Hello,

We supply small motion axes to a large packaging machine manufacturer and need a brushless servo motor for them, 6,000 a year. Our customer reopens prices every January. We must start at 250 euros ex works and expect to give up 3% a year after that.

It must hold 0.9 N m continuously at standstill, reach 2.8 N m for short peaks, run at 7,000 rpm and deliver 390 W. The drive is 460 V class, with a 650 V DC bus and at most 7.2 A crest. Rotor inertia may be 0.00003 kg m². After a power cut the drive must still know the position, over 4,096 turns. The axes are horizontal, so the shaft may turn freely without power.

The motor goes on an aluminium plate, 250 x 250 x 6 mm, with an IEC 72-1 number 63 face: 40 j6 pilot and four M5 screws on a 63 mm circle, put in from the motor's side. The shaft end is 9 mm with a 3 mm key. A belt pulls 150 N at its middle, with up to 50 N along the shaft either way, for 20,000 hours at 3,000 rpm on average.

Motors stand side by side, so the body may be 62 mm wide. It may reach 170 mm behind the plate and stand 105 mm high with its connectors. Mass: 1.8 kg at most. Our cables have M23 plugs. They usually leave to the rear, but on some machines to the side or front, and our fitters must not open the motor for that.

The halls are dry and dusty, up to 40 °C; IP50 is enough. Some motors will later go on oily gearboxes, so a standard shaft seal must fit without new parts. Our workshop must be able to change the position sensor without disturbing the shaft's bearings.

You build small electric motors and have one winding line. New tooling must pay for itself within two years.

Regards,
Purchasing, motion axes

# The design

**What the ratings ask**

At 7,000 rpm (733 rad/s), 390 W is 0.53 N m, so continuous standstill torque is the harder case for heat in the copper. The belt sets the bearings, and the M5 screws set the body. Their 9 mm washers stand 22.3 mm off the middle both ways and reach to 26.8 mm. A 55 mm square just carries them.

**A slim rotor inside a 55 mm body**

The rotor is 27.3 mm over its magnets and works in a 56 mm stack. For 0.9 N m the shear at its surface is 0.9 / (2π × 0.01365² × 0.056) = 14 kPa, a moderate load for a motor without a fan.

A fatter, shorter rotor would save length. Torque goes with d²L and inertia with d⁴L, so the limit of 0.00003 kg m² would allow about 30.5 mm diameter and 45 mm length. In the same 50 mm stator that takes 1.6 mm from slots 7.3 mm deep. We have length to spare and no copper to spare, so the slim rotor stays. Its inertia in 10⁻⁶ kg m² is 9.7 for the magnets, 9.7 for the steel core, 2.6 for the brass rings and about 2 for the rest: 24 in all.

Sixteen magnets lie in two rows on a steel hub. Twelve slots and eight poles cog every 15°, so the rows are turned 7.5° against each other. At full speed each magnet pulls with 0.0042 kg × 0.012 m × 733² = 27 N. An aramid wrap of 0.2 mm holds them if the glue fails, at about 6 MPa; aramid in epoxy bears over 1,000. That leaves a running gap of 0.45 mm, of which tolerances take 0.3 mm.

**Winding for the price**

Separately wound teeth would take more copper, because no needle has to pass between the coils. But twelve segments must then be joined true to a 0.45 mm gap, which adds a station. The price aim and the single winding line decide for one-piece stamped sheets. A needle winds them through the slot mouths and needs a free lane of 1.4 mm in each slot.

Each tooth carries 66 turns of 0.355 mm wire, with four coils in series per phase. The estimate is 0.46 N m per ampere, so 0.9 N m needs 2.0 A, and, with the teeth saturating, about 3.1 N m comes at the drive's 7.2 A. At 7,000 rpm the voltage induced between lines is √3 × 0.46 × 733 / 1.5 = 389 V crest, well under 650 V. Copper loss at standstill is 1.5 × 2.0² × 6.2 Ω × 1.43 = 53 W with the wire at 130 °C.

That heat sets the construction. The stack is shrunk into an aluminium housing, and the winding is potted in epoxy. From 40 °C air, the path from winding to air and plate may have (130 − 40) / 53 = 1.7 K/W.

A folded polyester film lines each slot. A moulded wedge closes the mouth and fills the lane, parting the two phases. A ring-shaped board on the rear insulator joins the coils, so no wires are spliced by hand. A thermal switch lies across the end turns of two phases and opens at 140 °C.

**Four housing pieces, one of them extruded**

A die-cast main housing would suit the volume. With 1° of draft, though, its 93 mm bore would narrow by 1.6 mm a side, all to be turned out again, and the die would be large. An extrusion die is cheap and the section needs no draft. We saw the 6063-T6 profile to length, bore it, and mill the corners back over 40 mm for the M5 screws and their key.

The front flange, rear housing and cover have bosses, pockets and pads that an extrusion can't give. They are die-cast in A380, with about 0.5 mm of stock on most machined faces. Spigots in the housing bores centre both bearings.

**Bearings and thermal growth**

The bearing centres are 83.5 mm apart, and the belt acts 24.35 mm in front of the first. The front bearing carries 150 × 107.85 / 83.5 = 194 N, the rear one 44 N. We take a 6001 in front and a 6000 behind.

Between bearings the housing outgrows the shaft by about 83.5 × 12 × 10⁻⁶ × 80 K = 0.08 mm. If the front bearing located the shaft, the position sensor would see that movement. So shoulders and circlips fix the rear bearing, and the front outer ring slides. A wave washer loads both with 70 N, so at nominal sizes a 50 N pull still leaves the rear bearing 20 N against its shoulder.

With a 5.1 kN rating, the front bearing's equivalent load is 0.56 × 194 + 2 × 70 = 249 N, which gives 48,000 h at 3,000 rpm. The rear one, rated 4.6 kN and pushed with 120 N, has 265 N and 29,000 h.

The shaft is 42CrMo4. At the relief groove beside the 9 mm end, 8.6 mm across, the belt bends it with 150 × 9.35 / 62.7 = 22 MPa, and the groove under the front bearing's rear edge sees about 23 MPa. A 2.8 N m peak adds 22 MPa of shear at the first. With a notch factor of 2.5 on both, that makes about 110 MPa, against some 300 that 42CrMo4 stands in fatigue, which leaves a margin of 2.7 for jams.

**Cables that can be turned**

Straight connectors on the rear face lose. The body ends at 151.9 mm, which leaves 18 mm to the limit, and an M23 insert with its thread takes 20 mm by itself. Two bought angled connectors stand on top instead, above the encoder room, so they add no length. Each turns by hand through 180°, from the rear past the side to the front, against a stop that protects the wires.

They come with leads and plugs. The phase and thermal plugs enter sockets that reach through windows in the bearing wall. The earth lead goes to a bare milled pad in the rear housing. A cast collar keeps slack leads off the shaft.

**A sensor that comes off from behind**

The bought absolute encoder counts 4,096 turns. Its hub sits on a ground 1:3 cone under one M3 screw, and a thin spring plate stops its body from turning. To change it, the workshop removes the cover, its gasket, the plug, two plate screws and the central screw, then pushes the hub off with an M4 screw. The bearings stay where they are.

**Keeping dust out, and oil later**

O-rings seal both spigots and the connector feet, a gasket seals the cover, and copper rings seal the rear housing's screws. The flange has a 24 mm recess, 9.5 mm deep, round a ground 11.95 mm land. That leaves room for a 12 x 24 x 7 seal later. With the general tolerance of ±0.2 mm the recess could reach 24.2 mm, where a seal can sit loose, so it is turned to 24 H8. At 7,000 rpm the lip rubs at 0.00598 × 733 = 4.4 m/s and would wear a groove in an unhardened land, so the land is induction-hardened to 55 HRC before it is ground.

**Order of assembly**

The wound stator is shrunk into the heated housing and potted. The flange goes on with shim and wave washer. The rotor is pressed into the rear housing's bearing, and both are lowered together, front bearing first; a dowel clocks the wall before the sockets reach their windows. Connectors, encoder and cover follow. The connector screws are reached by turning the elbows aside.

**Check against the brief**

- 0.9 N m continuous and 390 W at 40 °C: to be tested on the plate, also at standstill with the full 2.0 A in the phase that the switch doesn't touch, which then makes 35 of the 53 W. The rating depends on the plate taking heat.
- 2.8 N m peak: estimated 3.1 N m at 7.2 A; to be tested.
- 7,000 rpm: voltage suffices, 389 V of 650 V; running to be tested.
- Inertia: met, 0.000024 kg m².
- Position over 4,096 turns: met, as the bought encoder is absolute over all of them.
- Mounting face, M5 screws from behind, shaft end and key: met, with a 40 j6 pilot, 5.8 mm holes on 63 mm, and a 9 mm end with a 3 mm key.
- 20,000 h under belt and axial load: met for bearing fatigue, 29,000 h at the worse bearing; grease life to be tested.
- Size: met, 55 of 62 mm wide, 151.9 of 170 mm behind the plate and 94 of 105 mm high, with the connectors to the rear.
- Mass: met, 1.6 of 1.8 kg.
- M23 cables: met to the rear and side. To the front, the connector's mouth ends 83 mm behind the plate, and plug and cable bend must fit in that; to be tested, once the buyer gives us both sizes. Between close neighbours, only the rear and front are usable; we must ask whether any machine needs the side there.
- IP50: to be tested. The shaft opening has only a shielded bearing behind it.
- Later shaft seal: met, with a 24 H8 recess for the press fit and a land of 55 HRC for the lip.
- Sensor change: met, but the drive must store a new commutation offset.
- Price and tooling payback: not costed. Before release, the unit cost must be set against 250 euros less 3% a year, and the tooling against two years' 12,000 motors. The extruded housing, one-piece sheets and bought connectors serve them.

Weak spots: PET slot film is normally rated for 130 °C, below the switch's 140 °C, and long running near the trip point would age it. The liners are therefore PEN, the class F polyester for 155 °C, cut and folded the same way. The phase, thermal and encoder plugs are rated for only 130 °C, and we estimate about 127 °C there when the switch opens. Three degrees are too few to trust to an estimate, so the plugs' temperature must be measured before release. The encoder sits in the same room, and its order names no temperature limit. Optical encoders commonly end near 115 °C, so we must find one rated for that heat or let the motor run cooler. The switch is too slow for short overloads, which the drive must limit. The power connector and phase plug are rated 630 V and the leads 600 V, enough for the 460 V supply, but their makers must confirm them for the pulses of a 650 V bus.

design.py (build123d, millimetres) builds the pieces and their assembly, and ends with product, the parts list, where each made piece names the folder of its shop programs. Its other words: bodies: what moves as one, the first standing still; joins: how the copies of a body hold; joints: a tree, each at 0 in the pose drawn; holds_by: the pair that keeps a setting, or hand, or load; flexible: thin and springy; stops: copies that meet at the end of a range; cables: drawn only; order: each copy with the way it comes from, and how far; show: about six seconds of the product at work; stands: false if it is held, hung or bolted down; mounted: what a wall, door or bench holds; in_place: wound, tied or threaded where it sits; carries: the load of its use; yearly: how many are made in a year; spec: the ratings, loads, sizes and flows of such a product; drives: what moves each axis; tools: tool points with their payload; tolerances: datums, sizes and fits that matter, by piece. Part 1 of 3:

FILE: design.py
"""Brushless AC servo motor, IEC 63 flange: 460 V, 0.9 N m, 7000 rpm, 12 slots, 8 poles, absolute encoder.

Pieces on the motor's axis are built along z, which points to the rear; y is up. Sizes named _AT lie behind the mounting face.
"""

from functools import cache
from math import asin, cos, degrees, radians, sin, sqrt, tan

from build123d import *


FRAME = 55
LENGTH = 151.9  # mounting face to rear face, which is the crown of the cover
STOCK = 0.5  # machining stock on the die castings
OUTER_DRAFT, INNER_DRAFT = 1, 2.5
LEAD_IN = 0.5
SPIGOT_H, SPIGOT_PLAY = 5, 0.03
CORD, GLAND_W, GLAND_DEPTH, GLAND_FROM = 1.5, 2, 1.15, 1.5  # O-rings and their grooves
SCREW_PCD, SCREW_L = 55, 12  # M3 screws of both end pieces
M3, M3_CLEAR, M3_CORE, M3_PITCH = 3, 3.4, 2.5, 0.5
M25, M25_CLEAR, M25_CORE, M25_PITCH, M25_L = 2.5, 2.9, 2.05, 0.45, 6
DRILL_POINT = 118

# Front flange: IEC 72-1 number 63, pilot 40 j6
FLANGE_T, FLANGE_R = 9, 3.5
PILOT_D, PILOT_H = 40, 2.5
MOUNT_PCD, MOUNT_D = 63, 5.8
FLANGE_SCREW_ANGLE, COUNTERBORE_D, COUNTERBORE_H = 30, 5.8, 3.5
SEAL_D, SEAL_AT = 24, 7  # seat for a DIN 3760 lip seal 12 x 24 x 7, whose lip finds the land either way round
SHAFT_HOLE_D = 13
FRONT_BOSS_D, RING_POCKET_D, FLANGE_WEB = 32, 44, 2.5
CORE_R, CORE_D, CORE_ANGLE = 28, 3.8, 58.5  # cored pockets in the joint face

# Bearings: bore, outside, width, outside of the inner ring
FRONT_BEARING, FRONT_BEARING_AT = (12, 28, 8, 17.1), 10.5
REAR_BEARING = (10, 26, 8, 15.1)
SEAT_GRIP, SEAT_SLIDE = 0.005, 0.01  # k5 journals; the front outer ring slides
WAVE_OD, WAVE_ID, WAVE_T, WAVE_H, WAVE_FREE = 27.6, 23, 0.4, 1.4, 2.4
SHIM_OD, SHIM_ID, SHIM_T = 27.9, 20, 0.5  # DIN 988 20 x 28, whose outside is d12
BORE_CLIP_GROOVE, BORE_CLIP_SLOT, BORE_CLIP_T = 27.2, 1.3, 1.2  # DIN 472 26
SHAFT_CLIP_GROOVE, SHAFT_CLIP_SLOT, SHAFT_CLIP_T = 9.6, 1.1, 1  # DIN 471 10

# Main housing
HOUSING_L, HOUSING_R = 93, 5
RELIEF_L, RELIEF_FROM, RELIEF_R = 40, 17.2, 5.7  # room for an ISO 4762 M5 screw on an ISO 7092 washer
GROOVE_FROM, GROOVE_TO, GROOVE_FLANK = 6.2, 12, 0.6  # their floors follow the wall round the bore
PORT_XY, PORT_D = 23.9, 3
DOWEL_D, DOWEL_L, DOWEL_IN, DOWEL_XY = 2.5, 12, 6.5, (12.5, -24.8)
DOWEL_CORE, DOWEL_GRIP, DOWEL_PLAY = 2.4, 0.02, 0.2
FRONT_BORE_D, STATOR_D = 49, 50
HOUSING_THREAD, HOUSING_DRILL = 10, 11.5
REAR_AT = FLANGE_T + HOUSING_L

# Rear housing
REAR_L, REAR_R, PAD_R, PAD_Y = 29, 4, 1, 28
WALL_T, REAR_BOSS_D, REAR_BOSS_H, SHOULDER_D, REAR_POCKET_D = 3.5, 30.6, 11.3, 21, 45  # bearing wall
ROOM_W, ROOM_R, ROOM_DRAFT = 46.8, 4, 2  # encoder room at its mouth
WINDOW_PLAY, WINDOW_END_PLAY, WINDOW_R, WINDOW_DRAFT = 0.55, 0.8, 1.5, 4  # the stator's two sockets reach through the wall
COVER_SCREW_X, COVER_SCREW_Y, COVER_BOSS_R = 22.2, 10, 3
PLATE_SCREW_X, PLATE_BOSS_R, PLATE_AT = 20.7, 2.5, 120
GUARD_D, GUARD_BORE, GUARD_GAP = 26, 21.6, 0.8  # a collar from the bearing wall to the spring plate keeps the leads off the shaft
GUARD_NOTCH_W, GUARD_NOTCH_H = 5.6, 2.5  # the heads of the encoder's two screws stand in its notches
SPOT_FACE_D, SCREW_SEAT_Z = 6.35, 3.2
SEAL_RING_OD, SEAL_RING_ID, SEAL_RING_T = 6, 3.5, 1  # the housing screws stand outside the O-ring, so their heads are sealed
EARTH_XY, EARTH_PAD_D, EARTH_Z, EARTH_SCREW_L = (12, -16), 7, 6, 8  # the earth pad is milled and stays bare
EARTH_TURN = -15  # the terminal points past the collar
LOCK_OD, LOCK_ID, LOCK_T = 6.2, 3.6, 0.8  # DIN 127 washer
LEAD_HOLE_D, ROOF_RIB_W, ROOF_RIB_Y = 15, 13, 21
COVER_THREAD, COVER_DRILL, PLATE_THREAD, PLATE_DRILL, FOOT_THREAD, FOOT_DRILL = 7.5, 9, 6.5, 7.5, 4.5, 5.2

# Rear cover and its gasket
COVER_W, COVER_R, COVER_L, COVER_EDGE_R = 54, 5, 16.4, 2.5
COVER_WALL, CROWN_D, COVER_SEAT, COVER_WELL_D = 2.4, 41.5, 5, 6
PEG_L, PEG_W, PEG_H, PEG_FROM, PEG_PLAY = 4.4, 12, 2.4, 30.3, 0.25
GASKET_T, GASKET_WEB, GASKET_PLAY = 1, 3.05, 0.1
RECESS_W, RECESS_R, RECESS_H = 52.7, 4.5, 0.8  # the gasket lies in it, and the cover seats on the rim round it
COVER_AT = REAR_AT + REAR_L

# Shaft: IEC 72-1 shaft end 9 mm with a DIN 6885 key and an M3 centre hole
SHAFT_D, SHAFT_OUT, SHAFT_CHAMFER = 9, 19.7, 0.3
KEY_W, KEY_L, KEY_DEPTH, KEY_FROM, KEY_GRIP = 3, 14, 1.8, 1.5, 0.02
END_THREAD, END_DRILL, CENTRE_D = 9, 11, 4
LAND_D, COLLAR_D, HUB_BORE, HUB_GRIP, NECK_D, STUB_D = 11.95, 16, 14, 0.028, 13, 9
TAPER_AT, TAPER_L, TAPER = 118, 8, 1 / 3  # the encoder's 1:3 cone, ground with the journals to a ring gauge
UNDERCUT_R, UNDERCUT_DEPTH = 0.5, 0.2

# Rotor
POLES, SKEW, HUB_AF, GLUE_LINE = 8, 7.5, 21.2, 0.05
MAGNET_W, MAGNET_L, MAGNET_T, MAGNET_EDGE = 8.5, 27.5, 3, 1
BALANCE_T, BALANCE_GRIP, WRAP_T = 3, 0.04, 0.2  # brass grows 0.013 more than the shaft at 120 C
ROTOR_D = HUB_AF + 2 * (GLUE_LINE + MAGNET_T)  # the wrapped rotor runs with a gap of 0.45, of which all tolerances together take 0.3

# Stator
SLOTS, SHEETS, SHEET_T, STACK_AT = 12, 112, 0.5, 27
STATOR_BORE, STATOR_GRIP = 28.6, 0.08
TOOTH_W, SLOT_FROM, SLOT_TO, SLOT_MOUTH, SLOT_R, TIP_R = 3.4, 15.1, 22.4, 1.8, 0.6, 0.4
STUDS, STUD_R, STUD_D, STUD_L, STUD_HOLE = 3, 23.6, 1.2, 2.5, 1.3  # they centre and clock the insulators on the stack
STACK_L = SHEETS * SHEET_T
PITCH = 360 / SLOTS

# Winding: a needle 1.2 wide lays it through a lane in the middle of each slot; the enamelled wire fills 64% of what is left
TURNS, WIRE_D, ENAMEL_D, COIL_OHMS, LANE_W = 66, 0.355, 0.41, 1.55, 1.4
COIL_FROM, COIL_TO, COIL_END = 16.6, 22, 2.6
BUS_VOLTS, PEAK_AMPS = 650, 7.2

# Insulation: liner and wedge overlap, so that every joint from wire to iron is 3 mm long; heights count from the stack's end
LINER_T, SLOT_PLAY, PLASTIC_DRAFT = 0.2, 0.05, 0.6
WEDGE_STEM, WEDGE_NOSE = 1.1, 2
INSULATOR_BORE, BASE_T, SADDLE_H, SADDLE_R, CHEEK_FROM, CHEEK_H = 29, 2.8, 3.5, 0.6, 14.6, 6.4
FRONT_RIM, REAR_RIM, GATE_FLAT = (45.9, 48.6), (45.1, 49.4), 0.4  # inside and outside; a flat gives the gate's stub room
POSTS, POST_W, POST_H, INDEX_R, INDEX_D = 6, 2.4, 9.2, 23.95, 1.2
PIN_R, PIN_ANGLE, PIN_D, PIN_FROM, PIN_TO, PIN_WRAP_AT, PIN_WRAP_H = 23.55, 7.5, 0.7, 3.8, 11.8, 6.9, 1.6
PIN_GRIP, WING_H, WING_W, WING_L = 0.005, 0.05, 0.1, 1.5  # four swaged wings cut their own grooves, so the brittle plastic is hardly stretched
TAPE_T, TAPE_H = 0.2, 13.5
POT_H, POT_TOP, POT_BORE = 7, 12.8, 32

# Connection ring, thermal switch, and the sockets for the connectors' pigtails
BOARD_D, BOARD_BORE, BOARD_T, PIN_HOLE = REAR_RIM[1], 33.4, 2, 1
NOTCH_R, NOTCH_D, INDEX_NOTCH_R, INDEX_NOTCH_D = 16.3, 3.2, 24.2, 2
SWITCH_SIZE, SWITCH_R, SWITCH_ANGLE, SWITCH_LEAD_R, SWITCH_LEAD_GAP = (3.6, 9, 2.6), 18.2, 135, 17.25, 1
SOCKET_R, SOCKET_W, SOCKET_H, SOCKET_WALL, SOCKET_DEPTH, PLUG_GRIP_H, DETENT = 18.75, 4, 12, 0.6, 7, 4, 0.3
TONGUE_W, TONGUE_SLIT = 3.4, 0.3
PHASE_SOCKET, SWITCH_SOCKET = (52.5, 12.4, 3, 4.2), (SWITCH_ANGLE, 7, 2, 2.5)  # angle, length, ways and their pitch
STACK_TO = STACK_AT + STACK_L
BOARD_AT = STACK_TO + POST_H
SOCKET_AT = BOARD_AT + BOARD_T

# Encoder and its spring plate
ENCODER_D, ENCODER_L, ENCODER_PAD_H, ENCODER_SCREW_Y = 36, 23, 0.8, 14
ENCODER_HUB_D, ENCODER_HUB_OUT, ENCODER_SCREW_AT, ENCODER_SCREW_L = 12, 1.3, 139, 20
JACK_D, JACK_PITCH, JACK_L = 4, 0.7, 6  # an M4 screw in this thread of the hub pushes it off the cone
PLUG_SIZE, PLUG_PITCH, PLUG_ANGLE, PLUG_AT, PLUG_R = (6, 11.5, 3.2), 1.25, 120, 138, 18
PLATE_T, PLATE_ID, PLATE_HUB_W, EAR_W = 0.3, 14, 19, 5.4
LEAF_W, LEAF_X, ARM_W = 1, 16.5, 2.6
ENCODER_AT = PLATE_AT + PLATE_T

# Connectors: M23 x 1 angled receptacles, built on the foot's underside with the mouth toward +x
SWIVEL_AT, SWIVEL_GAP, SWIVEL_RANGE = 116.3, 28, 180
FOOT_W, FOOT_T, FOOT_R, FOOT_HOLES, FOOT_D, FOOT_H = 25.7, 2.2, 2.9, 19.8, 24.6, 9.6
NECK_OD, BARREL_Z, BARREL_D, BACK_TO, BACK_R, ROOF_H, ROOF_W = 23.4, 26, 24.4, 13, 14, 12.5, 9
SCALLOP_R, SCALLOP_H, CHIN_W, CHIN_H = 2.9, 8, 16, 3.5
RING_FROM, RING_FLATS, RING_TO, RING_D, RING_AF, FLUTES = 5.5, 10.5, 19, 26, 22, 13
MOUTH_D, MOUTH_BORE, MOUTH_SEAL_AT, THREAD_FROM, MOUTH_TO, MOUTH_NECK_D = 23, 20.4, 22, 24.5, 33, 21
SWIVEL_D, WAY_D, STOP_ARC, FOOT_SEAL_D = 18, 13, 12, 17
INSERT_D, INSERT_FROM, INSERT_TO, CONTACT_TAIL, CONTACT_OUT = 18, 13, 24, 3, 7
POWER_PIN_D, SIGNAL_PIN_D, POWER_WIRE_D, SIGNAL_WIRE_D = 2, 1, 1.5, 0.8
POWER_PIN_R, POWER_PIN_ANGLES = 5.2, (60, 120, 190, -10)  # pins A to D
SHROUD_D, SHROUD_FROM, BOND_W, BOND_T, BOND_FROM = 16.8, 8, 2.4, 0.3, 16  # power insert and its earth spring

UP = (Align.CENTER, Align.CENTER, Align.MIN)
DOWN = (Align.CENTER, Align.CENTER, Align.MAX)


def polar(radius, angle):
    return radius * cos(radians(angle)), radius * sin(radians(angle))


def lean(height, draft):
    return height * tan(radians(draft))


def socket_place(socket, z=0):
    """The middle of a socket on the stator, with x pointing away from the motor's axis."""
    return Location((*polar(SOCKET_R, socket[0]), z), (0, 0, socket[0]))


def socket_ways(socket):
    """Where its ways lie about the motor's axis."""
    _, _, ways, pitch = socket
    return [tuple((socket_place(socket) * Location((0, (k - (ways - 1) / 2) * pitch))).position)[:2] for k in range(ways)]


MOUNT_HOLES = [polar(MOUNT_PCD / 2, 45 + 90 * k) for k in range(4)]
FLANGE_SCREWS = [polar(SCREW_PCD / 2, FLANGE_SCREW_ANGLE + 90 * k) for k in range(4)]
REAR_SCREWS = [polar(SCREW_PCD / 2, 45 + 90 * k) for k in range(4)]
PORTS = [(i * PORT_XY, j * PORT_XY) for j in (-1, 1) for i in (1, -1)]
COVER_SCREWS = [(i * COVER_SCREW_X, i * j * COVER_SCREW_Y) for i in (1, -1) for j in (-1, 1)]
PLATE_SCREWS = [(i * PLATE_SCREW_X, 0) for i in (1, -1)]
ENCODER_SCREWS = [(0, j * ENCODER_SCREW_Y) for j in (1, -1)]
SWIVELS = [(i * SWIVEL_GAP / 2, SWIVEL_AT - REAR_AT) for i in (1, -1)]  # x and z on the pad: power, feedback
FOOT_SCREWS = [(x + i * FOOT_HOLES / 2, z + j * FOOT_HOLES / 2) for x, z in SWIVELS for i in (1, -1) for j in (-1, 1)]
PINS = [polar(PIN_R, PITCH * k + side * PIN_ANGLE) for k in range(1, SLOTS + 1) for side in (-1, 1)]
STUD_PLACES = [polar(STUD_R, 360 / STUDS * k) for k in range(STUDS)]
POWER_PINS = [polar(POWER_PIN_R, a) for a in POWER_PIN_ANGLES]  # y and z in the insert
SPARE_WAYS = [(0, 0), *(polar(5.8, a) for a in (225, 255, 285, 315))]
SIGNAL_PINS = [polar(6.5, 205 + 360 / 11 * k) for k in range(11)] + [polar(3.2, 60 * k) for k in range(6)]


def outline(points, plane=Plane.XZ, radii=None):
    """A closed sketch through points; radii rounds the corners of those numbers."""
    with BuildSketch() as flat:
        with BuildLine():
            Polyline(*points, close=True)
        make_face()
        for k, radius in (radii or {}).items():
            fillet(flat.vertices().sort_by_distance((*points[k], 0))[0], radius)
    return plane * flat.sketch


def all_round(quarter):
    """Corners of x, y and radius in the first quadrant, mirrored in both axes."""
    side = [(x, -y, r) for x, y, r in quarter[::-1]] + quarter
    return side + [(-x, -y, r) for x, y, r in side]


def rounded_outline(corners):
    """A closed sketch on the xy plane through corners of x, y and radius."""
    return outline([c[:2] for c in corners], Plane.XY, {k: c[2] for k, c in enumerate(corners) if c[2]})


@cache
def drilled(core, depth, major=0, thread=0):
    """The room of a blind hole down from z = 0, with the drill's point and, if tapped, the thread at its major diameter."""
    tip = depth + core / 2 / tan(radians(DRILL_POINT / 2))
    mouth = [(major / 2, 0), (major / 2, -thread), (core / 2, -thread)] if major else [(core / 2, 0)]
    with BuildPart() as hole:
        revolve(outline([(0, 0), *mouth, (core / 2, -depth), (0, -tip)]), Axis.Z)
    return hole.part


def spigot_profile(bore):
    """Radius and height of a spigot for that bore, from its root to its end, with the O-ring groove."""
    r, root = (bore - SPIGOT_PLAY) / 2, bore / 2 - GLAND_DEPTH
    return [(r, 0), (r, GLAND_FROM), (root, GLAND_FROM), (root, GLAND_FROM + GLAND_W), (r, GLAND_FROM + GLAND_W), (r, SPIGOT_H - 0.7), (r - 0.4, SPIGOT_H)]


# ---------------------------------------------------------------- Housings

FRONT_SEAT_AT = FRONT_BEARING_AT - WAVE_H - SHIM_T
FRONT_BOSS_AT = FRONT_BEARING_AT + FRONT_BEARING[2] + LEAD_IN
FRONT_SEAT_R = (FRONT_BEARING[1] + SEAT_SLIDE) / 2
PILOT_PROFILE = [(PILOT_D / 2 - 0.3, -PILOT_H), (PILOT_D / 2, 0.3 - PILOT_H), (PILOT_D / 2, 0)]
FRONT_SEAT_PROFILE = [(FRONT_SEAT_R + LEAD_IN, FRONT_BOSS_AT), (FRONT_SEAT_R, FRONT_BOSS_AT - LEAD_IN), (FRONT_SEAT_R, FRONT_SEAT_AT), (SHAFT_HOLE_D / 2, FRONT_SEAT_AT)]
SEAL_PROFILE = [(SEAL_D / 2 + LEAD_IN, -PILOT_H), (SEAL_D / 2, LEAD_IN - PILOT_H), (SEAL_D / 2, SEAL_AT), (SHAFT_HOLE_D / 2 + LEAD_IN, SEAL_AT), (SHAFT_HOLE_D / 2, SEAL_AT + LEAD_IN)]


def flange_casting():
    """The front flange as it leaves the die, parted at the back of its square."""
    parting, spigot_end, boss_end = FLANGE_T + STOCK, FLANGE_T + SPIGOT_H + STOCK, FRONT_BOSS_AT + STOCK
    nose, spigot_r, seat_r, seal_r = -PILOT_H - STOCK, FRONT_BORE_D / 2 + STOCK, FRONT_SEAT_R - STOCK + 0.2, SEAL_D / 2 - STOCK + 0.2
    with BuildPart() as casting:
        with BuildSketch(Plane.XY.offset(parting)):
            RectangleRounded(FRAME, FRAME, FLANGE_R)
        extrude(amount=-FLANGE_T - 2 * STOCK, taper=OUTER_DRAFT)
        revolve(outline([(0, nose), (PILOT_D / 2 + STOCK - 0.1, nose), (PILOT_D / 2 + STOCK + 0.1, 0), (spigot_r + 0.1, parting - 1), (spigot_r - 0.1, spigot_end),
                         (FRONT_BOSS_D / 2 + 2, spigot_end), (FRONT_BOSS_D / 2 + 2, boss_end), (0, boss_end)]), Axis.Z)
        pocket = [(FRONT_BOSS_D / 2, boss_end), (FRONT_BOSS_D / 2 + lean(boss_end - FLANGE_WEB, INNER_DRAFT), FLANGE_WEB),
                  (RING_POCKET_D / 2 - lean(boss_end - FLANGE_WEB, INNER_DRAFT), FLANGE_WEB), (RING_POCKET_D / 2, boss_end)]
        revolve(outline(pocket, radii={1: 1, 2: 1}), Axis.Z, mode=Mode.SUBTRACT)
        seat = [(0, boss_end), (seat_r, boss_end), (seat_r - lean(boss_end - FRONT_SEAT_AT, INNER_DRAFT), FRONT_SEAT_AT + STOCK), (0, FRONT_SEAT_AT + STOCK)]
        revolve(outline(seat, radii={2: 0.8}), Axis.Z, mode=Mode.SUBTRACT)
        recess = [(0, nose), (seal_r, nose), (seal_r - lean(SEAL_AT - nose, INNER_DRAFT + 1), SEAL_AT - STOCK), (0, SEAL_AT - STOCK)]
        revolve(outline(recess, radii={2: 0.8}), Axis.Z, mode=Mode.SUBTRACT)
        with Locations(*[(x, y, -STOCK) for x, y in MOUNT_HOLES]):
            Cone(MOUNT_D / 2 - 0.25, MOUNT_D / 2 - 0.25 - lean(parting + STOCK, INNER_DRAFT), parting + STOCK, align=UP, mode=Mode.SUBTRACT)
        with Locations(*[(x, y, -STOCK) for x, y in FLANGE_SCREWS]):
            Cone(COUNTERBORE_D / 2 - 0.25, COUNTERBORE_D / 2 - 0.45, COUNTERBORE_H + STOCK - 0.3, align=UP, mode=Mode.SUBTRACT)
            Cone(M3_CLEAR / 2 - 0.05, M3_CLEAR / 2 - 0.3, parting + STOCK, align=UP, mode=Mode.SUBTRACT)
        with Locations((0, 0, FLANGE_WEB)), PolarLocations(CORE_R, 4, CORE_ANGLE):
            Cone(CORE_D / 2 - lean(parting - FLANGE_WEB, INNER_DRAFT), CORE_D / 2, parting - FLANGE_WEB, align=UP, mode=Mode.SUBTRACT)
    return casting.part


def make_front_flange():
    turned = [*PILOT_PROFILE, (FRAME, 0), (FRAME, FLANGE_T), *[(r, FLANGE_T + h) for r, h in spigot_profile(FRONT_BORE_D)],
              (FRONT_BOSS_D / 2 + 3, FLANGE_T + SPIGOT_H), (FRONT_BOSS_D / 2 + 3, FRONT_BOSS_AT), *FRONT_SEAT_PROFILE, *SEAL_PROFILE[::-1]]
    with BuildPart() as flange:
        add(flange_casting())
        revolve(outline(turned), Axis.Z, mode=Mode.INTERSECT)
        with Locations(*MOUNT_HOLES):
            Cylinder(MOUNT_D / 2, FLANGE_T, align=UP, mode=Mode.SUBTRACT)
        with Locations(*FLANGE_SCREWS):
            Cylinder(M3_CLEAR / 2, FLANGE_T, align=UP, mode=Mode.SUBTRACT)
            Cylinder(COUNTERBORE_D / 2, COUNTERBORE_H, align=UP, mode=Mode.SUBTRACT)
    return flange.part


def housing_section():
    """The extrusion's outline as x, y and corner radius: a square with two grooves on each of its upright sides."""
    h = FRAME / 2
    floor = [(sqrt(h * h - y * y), y, 0.4) for y in (GROOVE_FROM + GROOVE_FLANK / 2, GROOVE_TO - GROOVE_FLANK)]
    return all_round([(h, GROOVE_FROM, 0.4), *floor, (h, GROOVE_TO, 0.4), (h, h, HOUSING_R)])


SHOULDER_Z = STACK_AT - FLANGE_T
BORE_PROFILE = [(STATOR_D / 2 + LEAD_IN, HOUSING_L), (STATOR_D / 2, HOUSING_L - 2 * LEAD_IN), (STATOR_D / 2, SHOULDER_Z), (FRONT_BORE_D / 2, SHOULDER_Z),
                (FRONT_BORE_D / 2, 2 * LEAD_IN), (FRONT_BORE_D / 2 + LEAD_IN, 0)]


def make_main_housing():
    with BuildPart() as housing:
        extrude(rounded_outline(housing_section()), HOUSING_L, dir=(0, 0, 1))
        with Locations(*PORTS):
            Cylinder(PORT_D / 2, HOUSING_L, align=UP, mode=Mode.SUBTRACT)
        revolve(outline([(0, HOUSING_L), *BORE_PROFILE, (0, 0)]), Axis.Z, mode=Mode.SUBTRACT)
        with BuildSketch():  # room for the mounting screws and their key
            with GridLocations(2 * RELIEF_FROM + FRAME / 2, 2 * RELIEF_FROM + FRAME / 2, 2, 2):
                RectangleRounded(FRAME / 2, FRAME / 2, RELIEF_R)
        extrude(amount=RELIEF_L, mode=Mode.SUBTRACT)
        with Locations(*[Location((x, y, 0), (180, 0, 0)) for x, y in FLANGE_SCREWS], *[(x, y, HOUSING_L) for x, y in REAR_SCREWS]):
            add(drilled(M3_CORE, HOUSING_DRILL, M3, HOUSING_THREAD), mode=Mode.SUBTRACT)
        with Locations((*DOWEL_XY, HOUSING_L)):
            add(drilled(DOWEL_CORE, DOWEL_IN + 1.5, DOWEL_D - DOWEL_GRIP, DOWEL_IN + 0.5), mode=Mode.SUBTRACT)
    return housing.part


REAR_SEAT_R = REAR_BEARING[1] / 2
CLIP_Z = -REAR_BEARING[2] - BORE_CLIP_SLOT
REAR_SEAT_PROFILE = [(REAR_SEAT_R + LEAD_IN, -REAR_BOSS_H), (REAR_SEAT_R, LEAD_IN - REAR_BOSS_H), (REAR_SEAT_R, 0), (SHOULDER_D / 2, 0)]
PLATE_Z = PLATE_AT - REAR_AT


def shaft_guard():
    """The collar round the shaft in the encoder room, as cast."""
    top = PLATE_Z - GUARD_GAP
    inner, outer = GUARD_BORE / 2, GUARD_D / 2
    root = outer + lean(top - WALL_T, 1.5)
    section = [(inner, WALL_T), (inner + lean(top - WALL_T, INNER_DRAFT), top), (outer, top), (root, WALL_T), (root + 1, WALL_T), (root + 1, WALL_T - 1), (inner, WALL_T - 1)]
    with BuildPart() as guard:
        revolve(outline(section, radii={1: 0.4, 2: 0.4, 3: 0.8}), Axis.Z)
        with BuildSketch(Plane.XY.offset(top - GUARD_NOTCH_H)):
            with Locations(*ENCODER_SCREWS):
                Rectangle(GUARD_NOTCH_W, 2 * GUARD_NOTCH_W)
        extrude(amount=GUARD_NOTCH_H, taper=-WINDOW_DRAFT, mode=Mode.SUBTRACT)
    return guard.part


def rear_casting():
    """The rear housing as it leaves the die, parted at its joint face."""
    parting, mouth, spigot_end, boss_end = -STOCK, REAR_L + STOCK, -SPIGOT_H - STOCK, -REAR_BOSS_H - STOCK
    h, depth, seat_r = FRAME / 2, mouth - WALL_T, REAR_SEAT_R - STOCK + 0.2
    top = PAD_Y + 0.3 + lean(mouth - parting, OUTER_DRAFT)
    with BuildPart() as casting:
        square = outline([(h, -h), (h, top), (-h, top), (-h, -h)], Plane.XY.offset(parting), {0: REAR_R, 1: PAD_R + 0.8, 2: PAD_R + 0.8, 3: REAR_R})
        extrude(square, mouth - parting, taper=OUTER_DRAFT)
        with BuildSketch(Plane.XY.offset(mouth)):
            RectangleRounded(ROOM_W, ROOM_W, ROOM_R)
        extrude(amount=-depth, taper=ROOM_DRAFT, mode=Mode.SUBTRACT)
        fillet(casting.edges().filter_by_position(Axis.Z, WALL_T - 0.01, WALL_T + 0.01), 0.3)
        with Locations(*[(x, y, WALL_T) for x, y in COVER_SCREWS]):
            Cone(COVER_BOSS_R + lean(depth, 1.5), COVER_BOSS_R, depth, align=UP)
        with Locations(*[(x + (1 if x > 0 else -1), y, WALL_T) for x, y in PLATE_SCREWS]):
            Cone(PLATE_BOSS_R + 1 + lean(PLATE_Z - WALL_T, 1.5), PLATE_BOSS_R + 1, PLATE_Z + STOCK - WALL_T, align=UP)
        with Locations((*EARTH_XY, WALL_T)):
            Cone(EARTH_PAD_D / 2 + lean(EARTH_Z + STOCK - WALL_T, WINDOW_DRAFT), EARTH_PAD_D / 2, EARTH_Z + STOCK - WALL_T, align=UP)
        add(shaft_guard())
        with BuildSketch(Plane.XY.offset(WALL_T)):  # a rib keeps the inner connector screws out of the room
            with Locations((0, ROOF_RIB_Y)):
                RectangleRounded(ROOF_RIB_W, 4.4, 1.4, align=(Align.CENTER, Align.MIN))
        extrude(amount=depth, taper=OUTER_DRAFT)
        front = [(STATOR_D / 2 + STOCK + 0.1, 0), (STATOR_D / 2 + STOCK - 0.1, spigot_end), (REAR_POCKET_D / 2 + 0.2, spigot_end), (REAR_POCKET_D / 2, parting),
                 (REAR_BOSS_D / 2 + lean(REAR_BOSS_H, INNER_DRAFT), parting), (REAR_BOSS_D / 2, boss_end), (seat_r, boss_end), (seat_r - lean(REAR_BOSS_H, INNER_DRAFT), 0)]
        revolve(outline(front, radii={3: 0.35, 4: 0.35}), Axis.Z)  # spigot and bearing boss
        with BuildSketch(Plane.XY.offset(parting)):
            Circle(SHOULDER_D / 2 - STOCK - 0.2)
            for socket in (PHASE_SOCKET, SWITCH_SOCKET):
                with Locations(socket_place(socket)):
                    RectangleRounded(SOCKET_W + 2 * WINDOW_PLAY, socket[1] + 2 * WINDOW_END_PLAY, WINDOW_R)
        extrude(amount=WALL_T - parting, taper=-WINDOW_DRAFT, mode=Mode.SUBTRACT)
    return casting.part


def make_rear_housing():
    turned = [(SHOULDER_D / 2, REAR_L), (FRAME, REAR_L), (FRAME, 0), (STATOR_D / 2, 0), *[(r, -h) for r, h in spigot_profile(STATOR_D)],
              (REAR_BOSS_D / 2 + 3, -SPIGOT_H), (REAR_BOSS_D / 2 + 3, -REAR_BOSS_H), *REAR_SEAT_PROFILE]
    pad = [Location((x, PAD_Y, z), (-90, 0, 0)) for x, z in FOOT_SCREWS]
    with BuildPart() as housing:
        add(rear_casting())
        revolve(outline(turned), Axis.Z, mode=Mode.INTERSECT)
        with Locations((0, 0, CLIP_Z)):
            Cylinder(BORE_CLIP_GROOVE / 2, BORE_CLIP_SLOT, align=UP, mode=Mode.SUBTRACT)
        split(bisect_by=Plane.ZX.offset(PAD_Y), keep=Keep.BOTTOM)  # the connector pad
        with Locations(*[Location((x, PAD_Y, z), (-90, 0, 0)) for x, z in SWIVELS]):
            Cylinder(LEAD_HOLE_D / 2, PAD_Y - ROOM_W / 2 + 2, align=DOWN, mode=Mode.SUBTRACT)
        with Locations(*[(x, y, PLATE_Z) for x, y in PLATE_SCREWS]):
            Cylinder(SPOT_FACE_D / 2, REAR_L, align=UP, mode=Mode.SUBTRACT)
            add(drilled(M25_CORE, PLATE_DRILL, M25, PLATE_THREAD), mode=Mode.SUBTRACT)
        with Locations(*pad):
            add(drilled(M25_CORE, FOOT_DRILL, M25, FOOT_THREAD), mode=Mode.SUBTRACT)
        with BuildSketch(Plane.XY.offset(REAR_L)):
            RectangleRounded(RECESS_W, RECESS_W, RECESS_R)
        extrude(amount=-RECESS_H, mode=Mode.SUBTRACT)
        with Locations(*[(x, y, REAR_L - RECESS_H) for x, y in COVER_SCREWS]):
            add(drilled(M3_CORE, COVER_DRILL, M3, COVER_THREAD), mode=Mode.SUBTRACT)
        with Locations(*[(x, y, SCREW_SEAT_Z) for x, y in REAR_SCREWS]):
            Cylinder(SPOT_FACE_D / 2, REAR_L, align=UP, mode=Mode.SUBTRACT)
            Cylinder(M3_CLEAR / 2, SCREW_SEAT_Z, align=DOWN, mode=Mode.SUBTRACT)
        with Locations((*EARTH_XY, EARTH_Z)):
            Cylinder(EARTH_PAD_D / 2 + STOCK, 2 * STOCK, align=UP, mode=Mode.SUBTRACT)
            Cylinder(M3 / 2, EARTH_Z + STOCK, align=DOWN, mode=Mode.SUBTRACT)
        with Locations(Location((*DOWEL_XY, 0), (180, 0, 0))):
            add(drilled(DOWEL_D + DOWEL_PLAY, DOWEL_L - DOWEL_IN + 1), mode=Mode.SUBTRACT)
            add(drilled(M3_CLEAR, LEAD_IN), mode=Mode.SUBTRACT)  # lead-in
    return housing.part


COVER_H = LENGTH - COVER_AT
PEG_OUTLINE = (ROOM_W - 2 * PEG_PLAY, ROOM_R - PEG_PLAY)


def cover_casting():
    """The rear cover as it leaves the die, parted at its rim."""
    rim, floor = -STOCK, COVER_L - COVER_WALL
    with BuildPart() as casting:
        with BuildSketch(Plane.XY.offset(rim)):
            RectangleRounded(COVER_W, COVER_W, COVER_R)
        extrude(amount=COVER_L - rim, taper=OUTER_DRAFT + 0.2)
        fillet(casting.edges().group_by(Axis.Z)[-1], COVER_EDGE_R)
        crown = [(0, COVER_L), (CROWN_D / 2, COVER_L), (CROWN_D / 2 - 1, COVER_H), (0, COVER_H)]
        revolve(outline(crown, radii={2: COVER_EDGE_R}), Axis.Z)
        with BuildSketch(Plane.XY.offset(rim)):
            RectangleRounded(COVER_W - 2 * COVER_WALL, COVER_W - 2 * COVER_WALL, COVER_R - 1.8)
        extrude(amount=floor - rim, taper=ROOM_DRAFT, mode=Mode.SUBTRACT)
        fillet(casting.edges().filter_by_position(Axis.Z, floor - 0.01, floor + 0.01), 1)
        hollow = [(0, floor), (CROWN_D / 2 - COVER_WALL + 0.5, floor), (CROWN_D / 2 - COVER_WALL - 0.6, COVER_H - COVER_WALL), (0, COVER_H - COVER_WALL)]
        revolve(outline(hollow, radii={2: 1}), Axis.Z, mode=Mode.SUBTRACT)
        with Locations(*[(x, y, rim) for x, y in COVER_SCREWS]):
            Cone(COVER_WELL_D / 2 + 1, COVER_WELL_D / 2 + 1.4, floor - rim + 0.2, align=UP)
        with BuildSketch(Plane.XY.offset(-PEG_H)):  # filled corners, whose ends centre the cover
            with PolarLocations(PEG_FROM, 4, 45):
                add(rounded_outline([(0, -PEG_W / 2, 0.5), (PEG_L, PEG_L - PEG_W / 2, 1), (PEG_L, PEG_W / 2 - PEG_L, 1), (0, PEG_W / 2, 0.5)]))
        extrude(amount=floor + PEG_H + 0.2, taper=-ROOM_DRAFT)
        with Locations(*[(x, y, COVER_SEAT) for x, y in COVER_SCREWS]):
            Cone(COVER_WELL_D / 2, COVER_WELL_D / 2 + lean(COVER_H - COVER_SEAT, ROOM_DRAFT), COVER_H - COVER_SEAT, align=UP, mode=Mode.SUBTRACT)
    return casting.part


def make_rear_cover():
    with BuildPart() as cover:
        add(cover_casting())
        with BuildSketch():  # the sealing face, cut round the pegs
            Rectangle(2 * FRAME, 2 * FRAME)
            RectangleRounded(PEG_OUTLINE[0], PEG_OUTLINE[0], PEG_OUTLINE[1], mode=Mode.SUBTRACT)
            Rectangle(FRAME, 2 * COVER_SCREW_Y + 10)
        extrude(amount=-PEG_H, mode=Mode.SUBTRACT)
        with Locations(*COVER_SCREWS):
            Cylinder(M3_CLEAR / 2, COVER_SEAT, align=UP, mode=Mode.SUBTRACT)
    return cover.part


GASKET_W = RECESS_W - 2 * GASKET_PLAY


def gasket_outline():
    """The gasket's edge: it is notched for the screws, which stay outside the sealed room."""
    h, r = GASKET_W / 2, M3_CLEAR / 2
    return all_round([(h, COVER_SCREW_Y - r, 0.4), (COVER_SCREW_X - r, COVER_SCREW_Y - r, r - 0.05), (COVER_SCREW_X - r, COVER_SCREW_Y + r, r - 0.05),
                      (h, COVER_SCREW_Y + r, 0.4), (h, h, RECESS_R)])


def gasket_window():
    """The gasket's opening: it steps in past the screws on both sides."""
    w, ear, reach = GASKET_W / 2 - GASKET_WEB, COVER_SCREW_X - M3_CLEAR / 2 - GASKET_WEB, M3_CLEAR / 2 + GASKET_WEB
    return all_round([(w, COVER_SCREW_Y - reach, 0.8), (ear, COVER_SCREW_Y - reach, 4.5), (ear, COVER_SCREW_Y + reach, 4.5), (w, COVER_SCREW_Y + reach, 0.8), (w, w, 3)])


def make_cover_gasket():
    with BuildPart() as gasket:
        extrude(rounded_outline(gasket_outline()), GASKET_T, dir=(0, 0, 1))
        extrude(rounded_outline(gasket_window()), GASKET_T, dir=(0, 0, 1), mode=Mode.SUBTRACT)
    return gasket.part


# ---------------------------------------------------------------- Rotor

COLLAR_AT, RING_AT = FRONT_BEARING_AT + FRONT_BEARING[2], STACK_AT - BALANCE_T
NECK_AT, REAR_BEARING_AT, SHAFT_END = STACK_TO + BALANCE_T + LEAD_IN, REAR_AT - REAR_BEARING[2], TAPER_AT + TAPER_L
STUB_AT = REAR_AT + 3
FRONT_JOURNAL, HUB_JOURNAL, REAR_JOURNAL = FRONT_BEARING[0] + SEAT_GRIP, HUB_BORE + HUB_GRIP, REAR_BEARING[0] + SEAT_GRIP
BALANCE_BORE, TAPER_END_D = HUB_JOURNAL - BALANCE_GRIP, STUB_D - TAPER * TAPER_L
UNDERCUTS = [(SHAFT_D, -UNDERCUT_R), (FRONT_JOURNAL, COLLAR_AT - UNDERCUT_R), (HUB_JOURNAL, RING_AT + UNDERCUT_R), (REAR_JOURNAL, REAR_BEARING_AT + UNDERCUT_R)]


def shaft_profile(stock=0.0):
    """Radius and z from the shaft end to the encoder's taper; stock is left on the faces that are ground."""
    c = SHAFT_CHAMFER
    end, land, front, hub, rear, stub, tip = (d / 2 + stock for d in (SHAFT_D, LAND_D, FRONT_JOURNAL, HUB_JOURNAL, REAR_JOURNAL, STUB_D, TAPER_END_D))
    return [(end - c - stock, -SHAFT_OUT), (end, c + stock - SHAFT_OUT), (end, 0), (land - c - stock, 0), (land, c + stock), (land, FRONT_BEARING_AT - 1.5),
            (front, FRONT_BEARING_AT - 0.5), (front, COLLAR_AT), (COLLAR_D / 2 - c, COLLAR_AT), (COLLAR_D / 2, COLLAR_AT + c), (COLLAR_D / 2, RING_AT - c),
            (COLLAR_D / 2 - c, RING_AT), (hub, RING_AT), (hub, NECK_AT), (NECK_D / 2, NECK_AT + 1.5), (NECK_D / 2, REAR_BEARING_AT - c), (NECK_D / 2 - c, REAR_BEARING_AT),
            (rear, REAR_BEARING_AT), (rear, STUB_AT), (stub, STUB_AT + 2), (stub, TAPER_AT), (tip + c * TAPER / 2, SHAFT_END - c - stock), (tip - c - stock, SHAFT_END)]


def make_shaft():
    with BuildPart() as shaft:
        revolve(outline([(0, -SHAFT_OUT), *shaft_profile(), (0, SHAFT_END)]), Axis.Z)
        for d, z in UNDERCUTS:
            with Locations((0, 0, z)):
                Torus(d / 2 - UNDERCUT_DEPTH + UNDERCUT_R, UNDERCUT_R - 0.005, mode=Mode.SUBTRACT)
        with BuildSketch(Plane.XY.offset(REAR_AT)):
            Circle(REAR_JOURNAL)
            Circle(SHAFT_CLIP_GROOVE / 2, mode=Mode.SUBTRACT)
        extrude(amount=SHAFT_CLIP_SLOT, mode=Mode.SUBTRACT)
        with Locations(Location((0, 0, -SHAFT_OUT), (180, 0, 0)), (0, 0, SHAFT_END)):
            add(drilled(M3_CORE, END_DRILL, M3, END_THREAD), mode=Mode.SUBTRACT)
            Cone(0, CENTRE_D / 2, CENTRE_D / 2 / tan(radians(30)), align=DOWN, mode=Mode.SUBTRACT)
        with BuildSketch(Plane.YZ.offset(SHAFT_D / 2 - KEY_DEPTH)):  # the keyway, P9, open at the end
            with Locations((0, -SHAFT_OUT)):
                SlotOverall(2 * (KEY_FROM + KEY_L), KEY_W - KEY_GRIP, rotation=90)
        extrude(amount=KEY_W, mode=Mode.SUBTRACT)
    return shaft.part


def make_rotor_hub():
    with BuildPart() as hub:
        for way in (1, -1):  # two rows of flats, turned against each other to cancel cogging
            with BuildSketch():
                RegularPolygon(HUB_AF / 2, POLES, major_radius=False, rotation=180 / POLES + way * SKEW / 2)
            extrude(amount=way * STACK_L / 2)
        r, z = HUB_BORE / 2, STACK_L / 2
        revolve(outline([(0, z), (r + LEAD_IN, z), (r, z - LEAD_IN), (r, LEAD_IN - z), (r + LEAD_IN, -z), (0, -z)]), Axis.Z, mode=Mode.SUBTRACT)
    return hub.part


def make_balance_ring():
    r, outer, c = BALANCE_BORE / 2, ROTOR_D / 2, SHAFT_CHAMFER
    with BuildPart() as ring:
        revolve(outline([(r + c, 0), (outer - c, 0), (outer, c), (outer, BALANCE_T - c), (outer - c, BALANCE_T), (r + c, BALANCE_T), (r, BALANCE_T - c), (r, c)]), Axis.Z)
    return ring.part


def make_magnet():
    with BuildPart() as magnet:
        with BuildSketch():
            with BuildLine():
                Polyline((MAGNET_EDGE, MAGNET_W / 2), (0, MAGNET_W / 2), (0, -MAGNET_W / 2), (MAGNET_EDGE, -MAGNET_W / 2))
                ThreePointArc((MAGNET_EDGE, -MAGNET_W / 2), (MAGNET_T, 0), (MAGNET_EDGE, MAGNET_W / 2))
            make_face()
        extrude(amount=MAGNET_L / 2, both=True)
    return magnet.part


def make_ring(outside, inside, length):
    with BuildPart() as ring:
        with BuildSketch():
            Circle(outside / 2)
            Circle(inside / 2, mode=Mode.SUBTRACT)
        extrude(amount=length)
    return ring.part


def make_rotor_wrap():
    return make_ring(ROTOR_D + 2 * WRAP_T, ROTOR_D, STACK_L + 2 * (BALANCE_T - SHAFT_CHAMFER))


def make_key():
    with BuildPart() as key:
        with BuildSketch(Plane.YZ):
            SlotOverall(KEY_L, KEY_W, rotation=90)
        extrude(amount=KEY_W)
        chamfer(key.edges().group_by(Axis.X)[0] + key.edges().group_by(Axis.X)[-1], 0.2)
    return key.part


# ---------------------------------------------------------------- Stator


def slot_half_width(along, inset=0.0):
    """Half the width of a slot between parallel-sided teeth, that far out along its middle."""
    return lean(along, PITCH / 2) - (TOOTH_W / 2 + inset) / cos(radians(PITCH / 2))


def beside_tooth(along, across):
    """A point of the slot that follows the tooth on +x: along the slot's middle, and across it toward that tooth."""
    (ax, ay), (bx, by) = polar(along, PITCH / 2), polar(across, PITCH / 2 - 90)
    return ax + bx, ay + by


def both_sides(side):
    """An outline from its corners on the side of +y."""
    return [(x, -y, *radius) for x, y, *radius in side] + side[::-1]


def slot_corners():
    """A slot along +x with its mouth, as x, y and corner radius."""
    side = [(STATOR_BORE / 2 - 1, SLOT_MOUTH / 2, 0.3), (SLOT_FROM, SLOT_MOUTH / 2, 0.25), (SLOT_FROM, slot_half_width(SLOT_FROM), TIP_R), (SLOT_TO, slot_half_width(SLOT_TO), SLOT_R)]
    return both_sides(side)


def slots(corners):
    with BuildSketch() as pattern:
        with PolarLocations(0, SLOTS, PITCH / 2):
            add(rounded_outline(corners))
    return pattern.sketch


def make_lamination():
    with BuildPart() as sheet:
        with BuildSketch():
            Circle((STATOR_D + STATOR_GRIP) / 2)
            Circle(STATOR_BORE / 2, mode=Mode.SUBTRACT)
            add(slots(slot_corners()), mode=Mode.SUBTRACT)
            with Locations(*STUD_PLACES):  # for the stacking fixture's pins, then for the insulators' studs
                Circle(STUD_HOLE / 2, mode=Mode.SUBTRACT)
        extrude(amount=SHEET_T)
    return sheet.part


def liner_corners(inset):
    """The corners of the liner's skin, that far in from the iron, from lip to lip; the lips overhang the tooth tips."""
    near, far = SLOT_FROM + inset, SLOT_TO - inset
    return both_sides([(near, LANE_W / 2), (near, slot_half_width(near, inset)), (far, slot_half_width(far, inset))])


def liner_section():
    """The liner's outline as x, y and corner radius."""
    radii = (0, TIP_R, SLOT_R, SLOT_R, TIP_R, 0)
    outer, inner = ([(x, y, max(r - inset, 0)) for (x, y), r in zip(liner_corners(inset), radii)] for inset in (0, LINER_T))
    return outer + inner[::-1]


@cache
def make_slot_liner():
    with BuildPart() as liner:
        extrude(rounded_outline(liner_section()), STACK_L / 2 + BASE_T, both=True)
    return liner.part


WEDGE_TOP, WEDGE_FROM, WEDGE_TO = COIL_FROM - SLOT_PLAY, SLOT_FROM + LINER_T + SLOT_PLAY, SLOT_TO - LINER_T - SLOT_PLAY
WEDGE_L = STACK_L + 2 * CHEEK_H


@cache
def make_slot_wedge():
    """Goes in from the front after winding: its head shuts the slot behind the liner's lips, and its stem parts the two phases, end turns included.

    y runs rearward from the middle of the stack, and z outward from the top of the head.
    """
    front, head_end, low, high = -WEDGE_L / 2, STACK_L / 2 + BASE_T, WEDGE_FROM - WEDGE_TOP, WEDGE_TO - WEDGE_TOP
    wide, narrow = (slot_half_width(along, LINER_T + SLOT_PLAY) for along in (WEDGE_TOP, WEDGE_FROM))
    root, tip = WEDGE_STEM / 2, WEDGE_STEM / 2 - lean(high, PLASTIC_DRAFT)
    with BuildPart() as head:
        extrude(outline([(-narrow, low), (narrow, low), (wide, 0), (-wide, 0)], radii={0: LINER_T, 1: LINER_T}), WEDGE_L, both=True)
        plan = [(wide + 1, front), (wide + 1, head_end - 2 * WEDGE_NOSE), (wide - 1, head_end)]  # a pointed nose
        extrude(outline(plan + [(-x, y) for x, y in plan[::-1]], Plane.XY), high, both=True, mode=Mode.INTERSECT)
    with BuildPart() as wedge:
        extrude(outline([(-root, 0), (root, 0), (tip, high), (-tip, high)]), WEDGE_L, both=True)
        side = [(front, 0), (-front, 0), (-front - lean(high, 3 * PLASTIC_DRAFT), high), (front + lean(high, 3 * PLASTIC_DRAFT), high)]
        extrude(outline(side, Plane.YZ, {2: 1}), WEDGE_STEM, both=True, mode=Mode.INTERSECT)
        add(head.part)
    return wedge.part


TOOTH_BAR, WINDOW_HALF = TOOTH_W / 2 - SLOT_PLAY, TOOTH_W / 2 + LINER_T
CHEEK_TO = beside_tooth(WEDGE_TOP, slot_half_width(WEDGE_TOP, LINER_T))[0]
FRONT_CHEEK = both_sides([(CHEEK_FROM, TOOTH_BAR - 0.1), (CHEEK_TO, TOOTH_BAR - 0.1)])  # liners and wedges pass beside it
REAR_CHEEK = both_sides([(CHEEK_FROM, lean(CHEEK_FROM, PITCH / 2) - LANE_W / 2 / cos(radians(PITCH / 2))), beside_tooth(WEDGE_TOP, LANE_W / 2), (CHEEK_TO, WINDOW_HALF)])  # and stop against it


def insulator_crown(rim, cheek):
    """What stands on an insulator's base: the rim, and on each tooth a saddle and a cheek that keeps the turns clear of the wedges."""
    inner, outer, slope = rim[0] / 2, rim[1] / 2, lean(CHEEK_H - BASE_T, PLASTIC_DRAFT)
    with BuildPart() as tooth:
        saddle = outline([(-TOOTH_BAR, BASE_T), (TOOTH_BAR, BASE_T), (TOOTH_BAR, SADDLE_H), (-TOOTH_BAR, SADDLE_H)], Plane.YZ.offset(CHEEK_FROM + 1), {2: SADDLE_R, 3: SADDLE_R})
        extrude(saddle, inner - CHEEK_FROM - 0.7, dir=(1, 0, 0))
        extrude(outline(cheek, Plane.XY.offset(BASE_T)), CHEEK_H - BASE_T, taper=PLASTIC_DRAFT)
    with BuildPart() as crown:
        revolve(outline([(inner, BASE_T), (outer, BASE_T), (outer - slope, CHEEK_H), (inner + slope, CHEEK_H)], radii={2: 0.4}), Axis.Z)
        with PolarLocations(0, SLOTS):
            add(tooth.part)
        split(bisect_by=Plane.ZX.offset(GATE_FLAT - outer))
    return crown.part


def insulator(rim, cheek):
    opening = [(along, slot_half_width(along, -SLOT_PLAY), SLOT_R) for along in (STATOR_BORE / 2 - 2, SLOT_TO + SLOT_PLAY)]
    with BuildPart() as moulding:
        with BuildSketch():
            Circle(rim[1] / 2)
            Circle(INSULATOR_BORE / 2, mode=Mode.SUBTRACT)
            add(slots(both_sides(opening)), mode=Mode.SUBTRACT)
        extrude(amount=BASE_T)
        split(bisect_by=Plane.ZX.offset(GATE_FLAT - rim[1] / 2))
        add(insulator_crown(rim, cheek))
        with Locations(*STUD_PLACES):
            add(pointed_pin(STUD_D, STUD_L), rotation=(180, 0, 0))
    return moulding.part


@cache
def pointed_pin(d, length):
    with BuildPart(mode=Mode.PRIVATE) as pin:
        revolve(outline([(0, 0), (d / 2, 0), (d / 2, length - d / 2), (d / 4, length), (0, length)]), Axis.Z)
    return pin.part


def make_front_insulator():
    return insulator(FRONT_RIM, FRONT_CHEEK)


def insulator_posts():
    with BuildPart() as posts:
        with BuildSketch(Plane.XY.offset(CHEEK_H - 0.5)):
            with PolarLocations(sum(REAR_RIM) / 4, POSTS):
                Rectangle((REAR_RIM[1] - REAR_RIM[0]) / 2 - 0.25, POST_W)
        extrude(amount=POST_H - CHEEK_H + 0.5)
    return posts.part


def make_rear_insulator():
    """It holds the terminal pins; the connection ring lies on its posts, and goes on one way only."""
    with BuildPart() as moulding:
        add(insulator(REAR_RIM, REAR_CHEEK))
        add(insulator_posts())
        with Locations((INDEX_R, 0, POST_H)):
            add(pointed_pin(INDEX_D, PIN_TO - POST_H))
        with Locations(*[(x, y, PIN_FROM) for x, y in PINS]):
            Cylinder((PIN_D - PIN_GRIP) / 2, CHEEK_H, align=UP, mode=Mode.SUBTRACT)
    return moulding.part


def make_terminal_pin():
    with BuildPart() as pin:
        add(pointed_pin(PIN_D, PIN_TO - PIN_FROM))
        with Locations((0, 0, LEAD_IN)), PolarLocations(PIN_D / 2, 4, 45):
            Box(2 * WING_H, WING_W, WING_L, align=UP)
    return pin.part

@cache
def coil_turns():
    window_l, floor = STACK_L + 2 * SADDLE_H, beside_tooth(WEDGE_TO, LANE_W / 2)
    side = [(CHEEK_TO + SLOT_PLAY, WINDOW_HALF - 0.2), beside_tooth(COIL_FROM, LANE_W / 2), floor, (COIL_TO, floor[1] - (COIL_TO - floor[0]) / tan(radians(PITCH / 2)))]
    with BuildPart() as coil:
        with BuildSketch(Plane.YZ.offset(SLOT_FROM)):
            RectangleRounded(2 * floor[1] + 0.2, window_l + 2 * COIL_END, COIL_END + SADDLE_R)
            RectangleRounded(2 * WINDOW_HALF, window_l, SADDLE_R, mode=Mode.SUBTRACT)
        extrude(amount=SLOT_TO - SLOT_FROM)
        extrude(outline(both_sides(side), Plane.XY), STACK_L, both=True, mode=Mode.INTERSECT)
    return coil.part


@cache
def make_coil():
    # The turns are drawn as one solid
    rise, level = COIL_TO - 0.6, PIN_WRAP_AT + PIN_WRAP_H / 2
    with BuildPart() as end:  # the winder wraps start and end of the wire round their pins
        with Locations((rise, 0, SADDLE_H)):
            Cylinder(ENAMEL_D / 2, level + ENAMEL_D - SADDLE_H, align=UP)
        with BuildSketch(Plane.YZ.offset(rise)):
            with Locations((0, level)):
                Circle(WIRE_D / 2)
        extrude(amount=PIN_R - rise - (PIN_D + ENAMEL_D) / 2)
        with Locations((PIN_R, 0, PIN_WRAP_AT)):
            Cylinder(PIN_D / 2 + ENAMEL_D, PIN_WRAP_H, align=UP)
            Cylinder(PIN_D / 2 + 0.02, PIN_WRAP_H, align=UP, mode=Mode.SUBTRACT)
    with BuildPart() as coil:
        add(coil_turns())
        with Locations(*[Location((0, 0, STACK_L / 2), (0, 0, side * PIN_ANGLE)) for side in (-1, 1)]):
            add(end.part)
    return coil.part


def make_thermal_switch():
    """In its insulating sleeve."""
    with BuildPart() as switch:
        with BuildSketch():
            RectangleRounded(*SWITCH_SIZE[:2], 1)
        extrude(amount=SWITCH_SIZE[2])
        fillet(switch.edges().group_by(Axis.Z)[-1], 0.3)
    return switch.part


def make_connection_ring():
    with BuildPart() as board:
        with BuildSketch():
            Circle(BOARD_D / 2)
            Circle(BOARD_BORE / 2, mode=Mode.SUBTRACT)
            for places, d in ((PINS, PIN_HOLE), ([(INDEX_NOTCH_R, 0)], INDEX_NOTCH_D), ([polar(NOTCH_R, SWITCH_ANGLE)], NOTCH_D)):
                with Locations(*places):
                    Circle(d / 2, mode=Mode.SUBTRACT)
        extrude(amount=BOARD_T)
    return board.part


def plug_nose(socket, play):
    """The section that enters a socket; one corner is cut, so that it goes in one way only."""
    x, y = SOCKET_W / 2 - SOCKET_WALL - play, socket[1] / 2 - SOCKET_WALL - play
    return outline([(-x, -y), (x, -y), (x, y - 0.8), (x - 0.8, y), (-x, y)], Plane.XY)


def make_socket(socket):
    with BuildPart() as body:
        with BuildSketch():
            RectangleRounded(SOCKET_W, socket[1], 0.8)
        extrude(amount=SOCKET_H)
        chamfer(body.edges().group_by(Axis.Z)[-1], 0.25)
        extrude(Plane.XY.offset(SOCKET_H) * plug_nose(socket, 0), -SOCKET_DEPTH, mode=Mode.SUBTRACT)
        with Locations((SOCKET_W / 2, 0, SOCKET_H - 3)):  # window for the plug's detent
            Box(SOCKET_W / 2, 2.2, 2, mode=Mode.SUBTRACT)
        with Locations((SOCKET_W / 2, 0, SOCKET_H)), GridLocations(0, TONGUE_W + TONGUE_SLIT, 1, 2):  # two slits free a tongue that springs over the detent
            Box(SOCKET_W / 2, TONGUE_SLIT, SOCKET_DEPTH, align=DOWN, mode=Mode.SUBTRACT)
    return body.part


def make_plug(socket, wire):
    """z = 0 is the mouth of its socket."""
    _, length, ways, pitch = socket
    face = SOCKET_W / 2 - SOCKET_WALL - SLOT_PLAY
    with BuildPart() as plug:
        with BuildSketch():
            RectangleRounded(SOCKET_W, length, 0.8)
        extrude(amount=PLUG_GRIP_H)
        extrude(plug_nose(socket, SLOT_PLAY), 0.2 - SOCKET_DEPTH)
        extrude(outline([(face, -3.9), (face + SLOT_PLAY + DETENT, -2.5), (face + SLOT_PLAY + DETENT, -2.25), (face, -2)]), 1, both=True)
        with BuildSketch(Plane.XY.offset(PLUG_GRIP_H)):
            with GridLocations(0, pitch, 1, ways):
                Circle(wire / 2 + 0.05)
        extrude(amount=-1, mode=Mode.SUBTRACT)
    return plug.part


STACK_MIDDLE = STACK_AT + STACK_L / 2
FRONT_INSULATOR_PLACE, REAR_INSULATOR_PLACE = Location((0, 0, STACK_AT), (180, 0, 0)), Location((0, 0, STACK_TO))
COIL_PLACES = [Location((0, 0, STACK_MIDDLE), (0, 0, PITCH * k)) for k in range(1, SLOTS + 1)]
LINER_PLACES = [Location((0, 0, STACK_MIDDLE), (0, 0, PITCH * (k + 0.5))) for k in range(SLOTS)]
WEDGE_PLACES = [place * Location(Plane.YZ.offset(WEDGE_TOP)) for place in LINER_PLACES]
SWITCH_AT = STACK_TO + CHEEK_H  # across a slot, over the end turns of two phases: one of them carries current at any angle of the rotor
SWITCH_PLACE = Location((*polar(SWITCH_R, SWITCH_ANGLE), SWITCH_AT), (0, 0, SWITCH_ANGLE))
SWITCH_LEADS = [polar(SWITCH_LEAD_R, SWITCH_ANGLE + side * degrees(SWITCH_LEAD_GAP / 2 / SWITCH_LEAD_R)) for side in (-1, 1)]
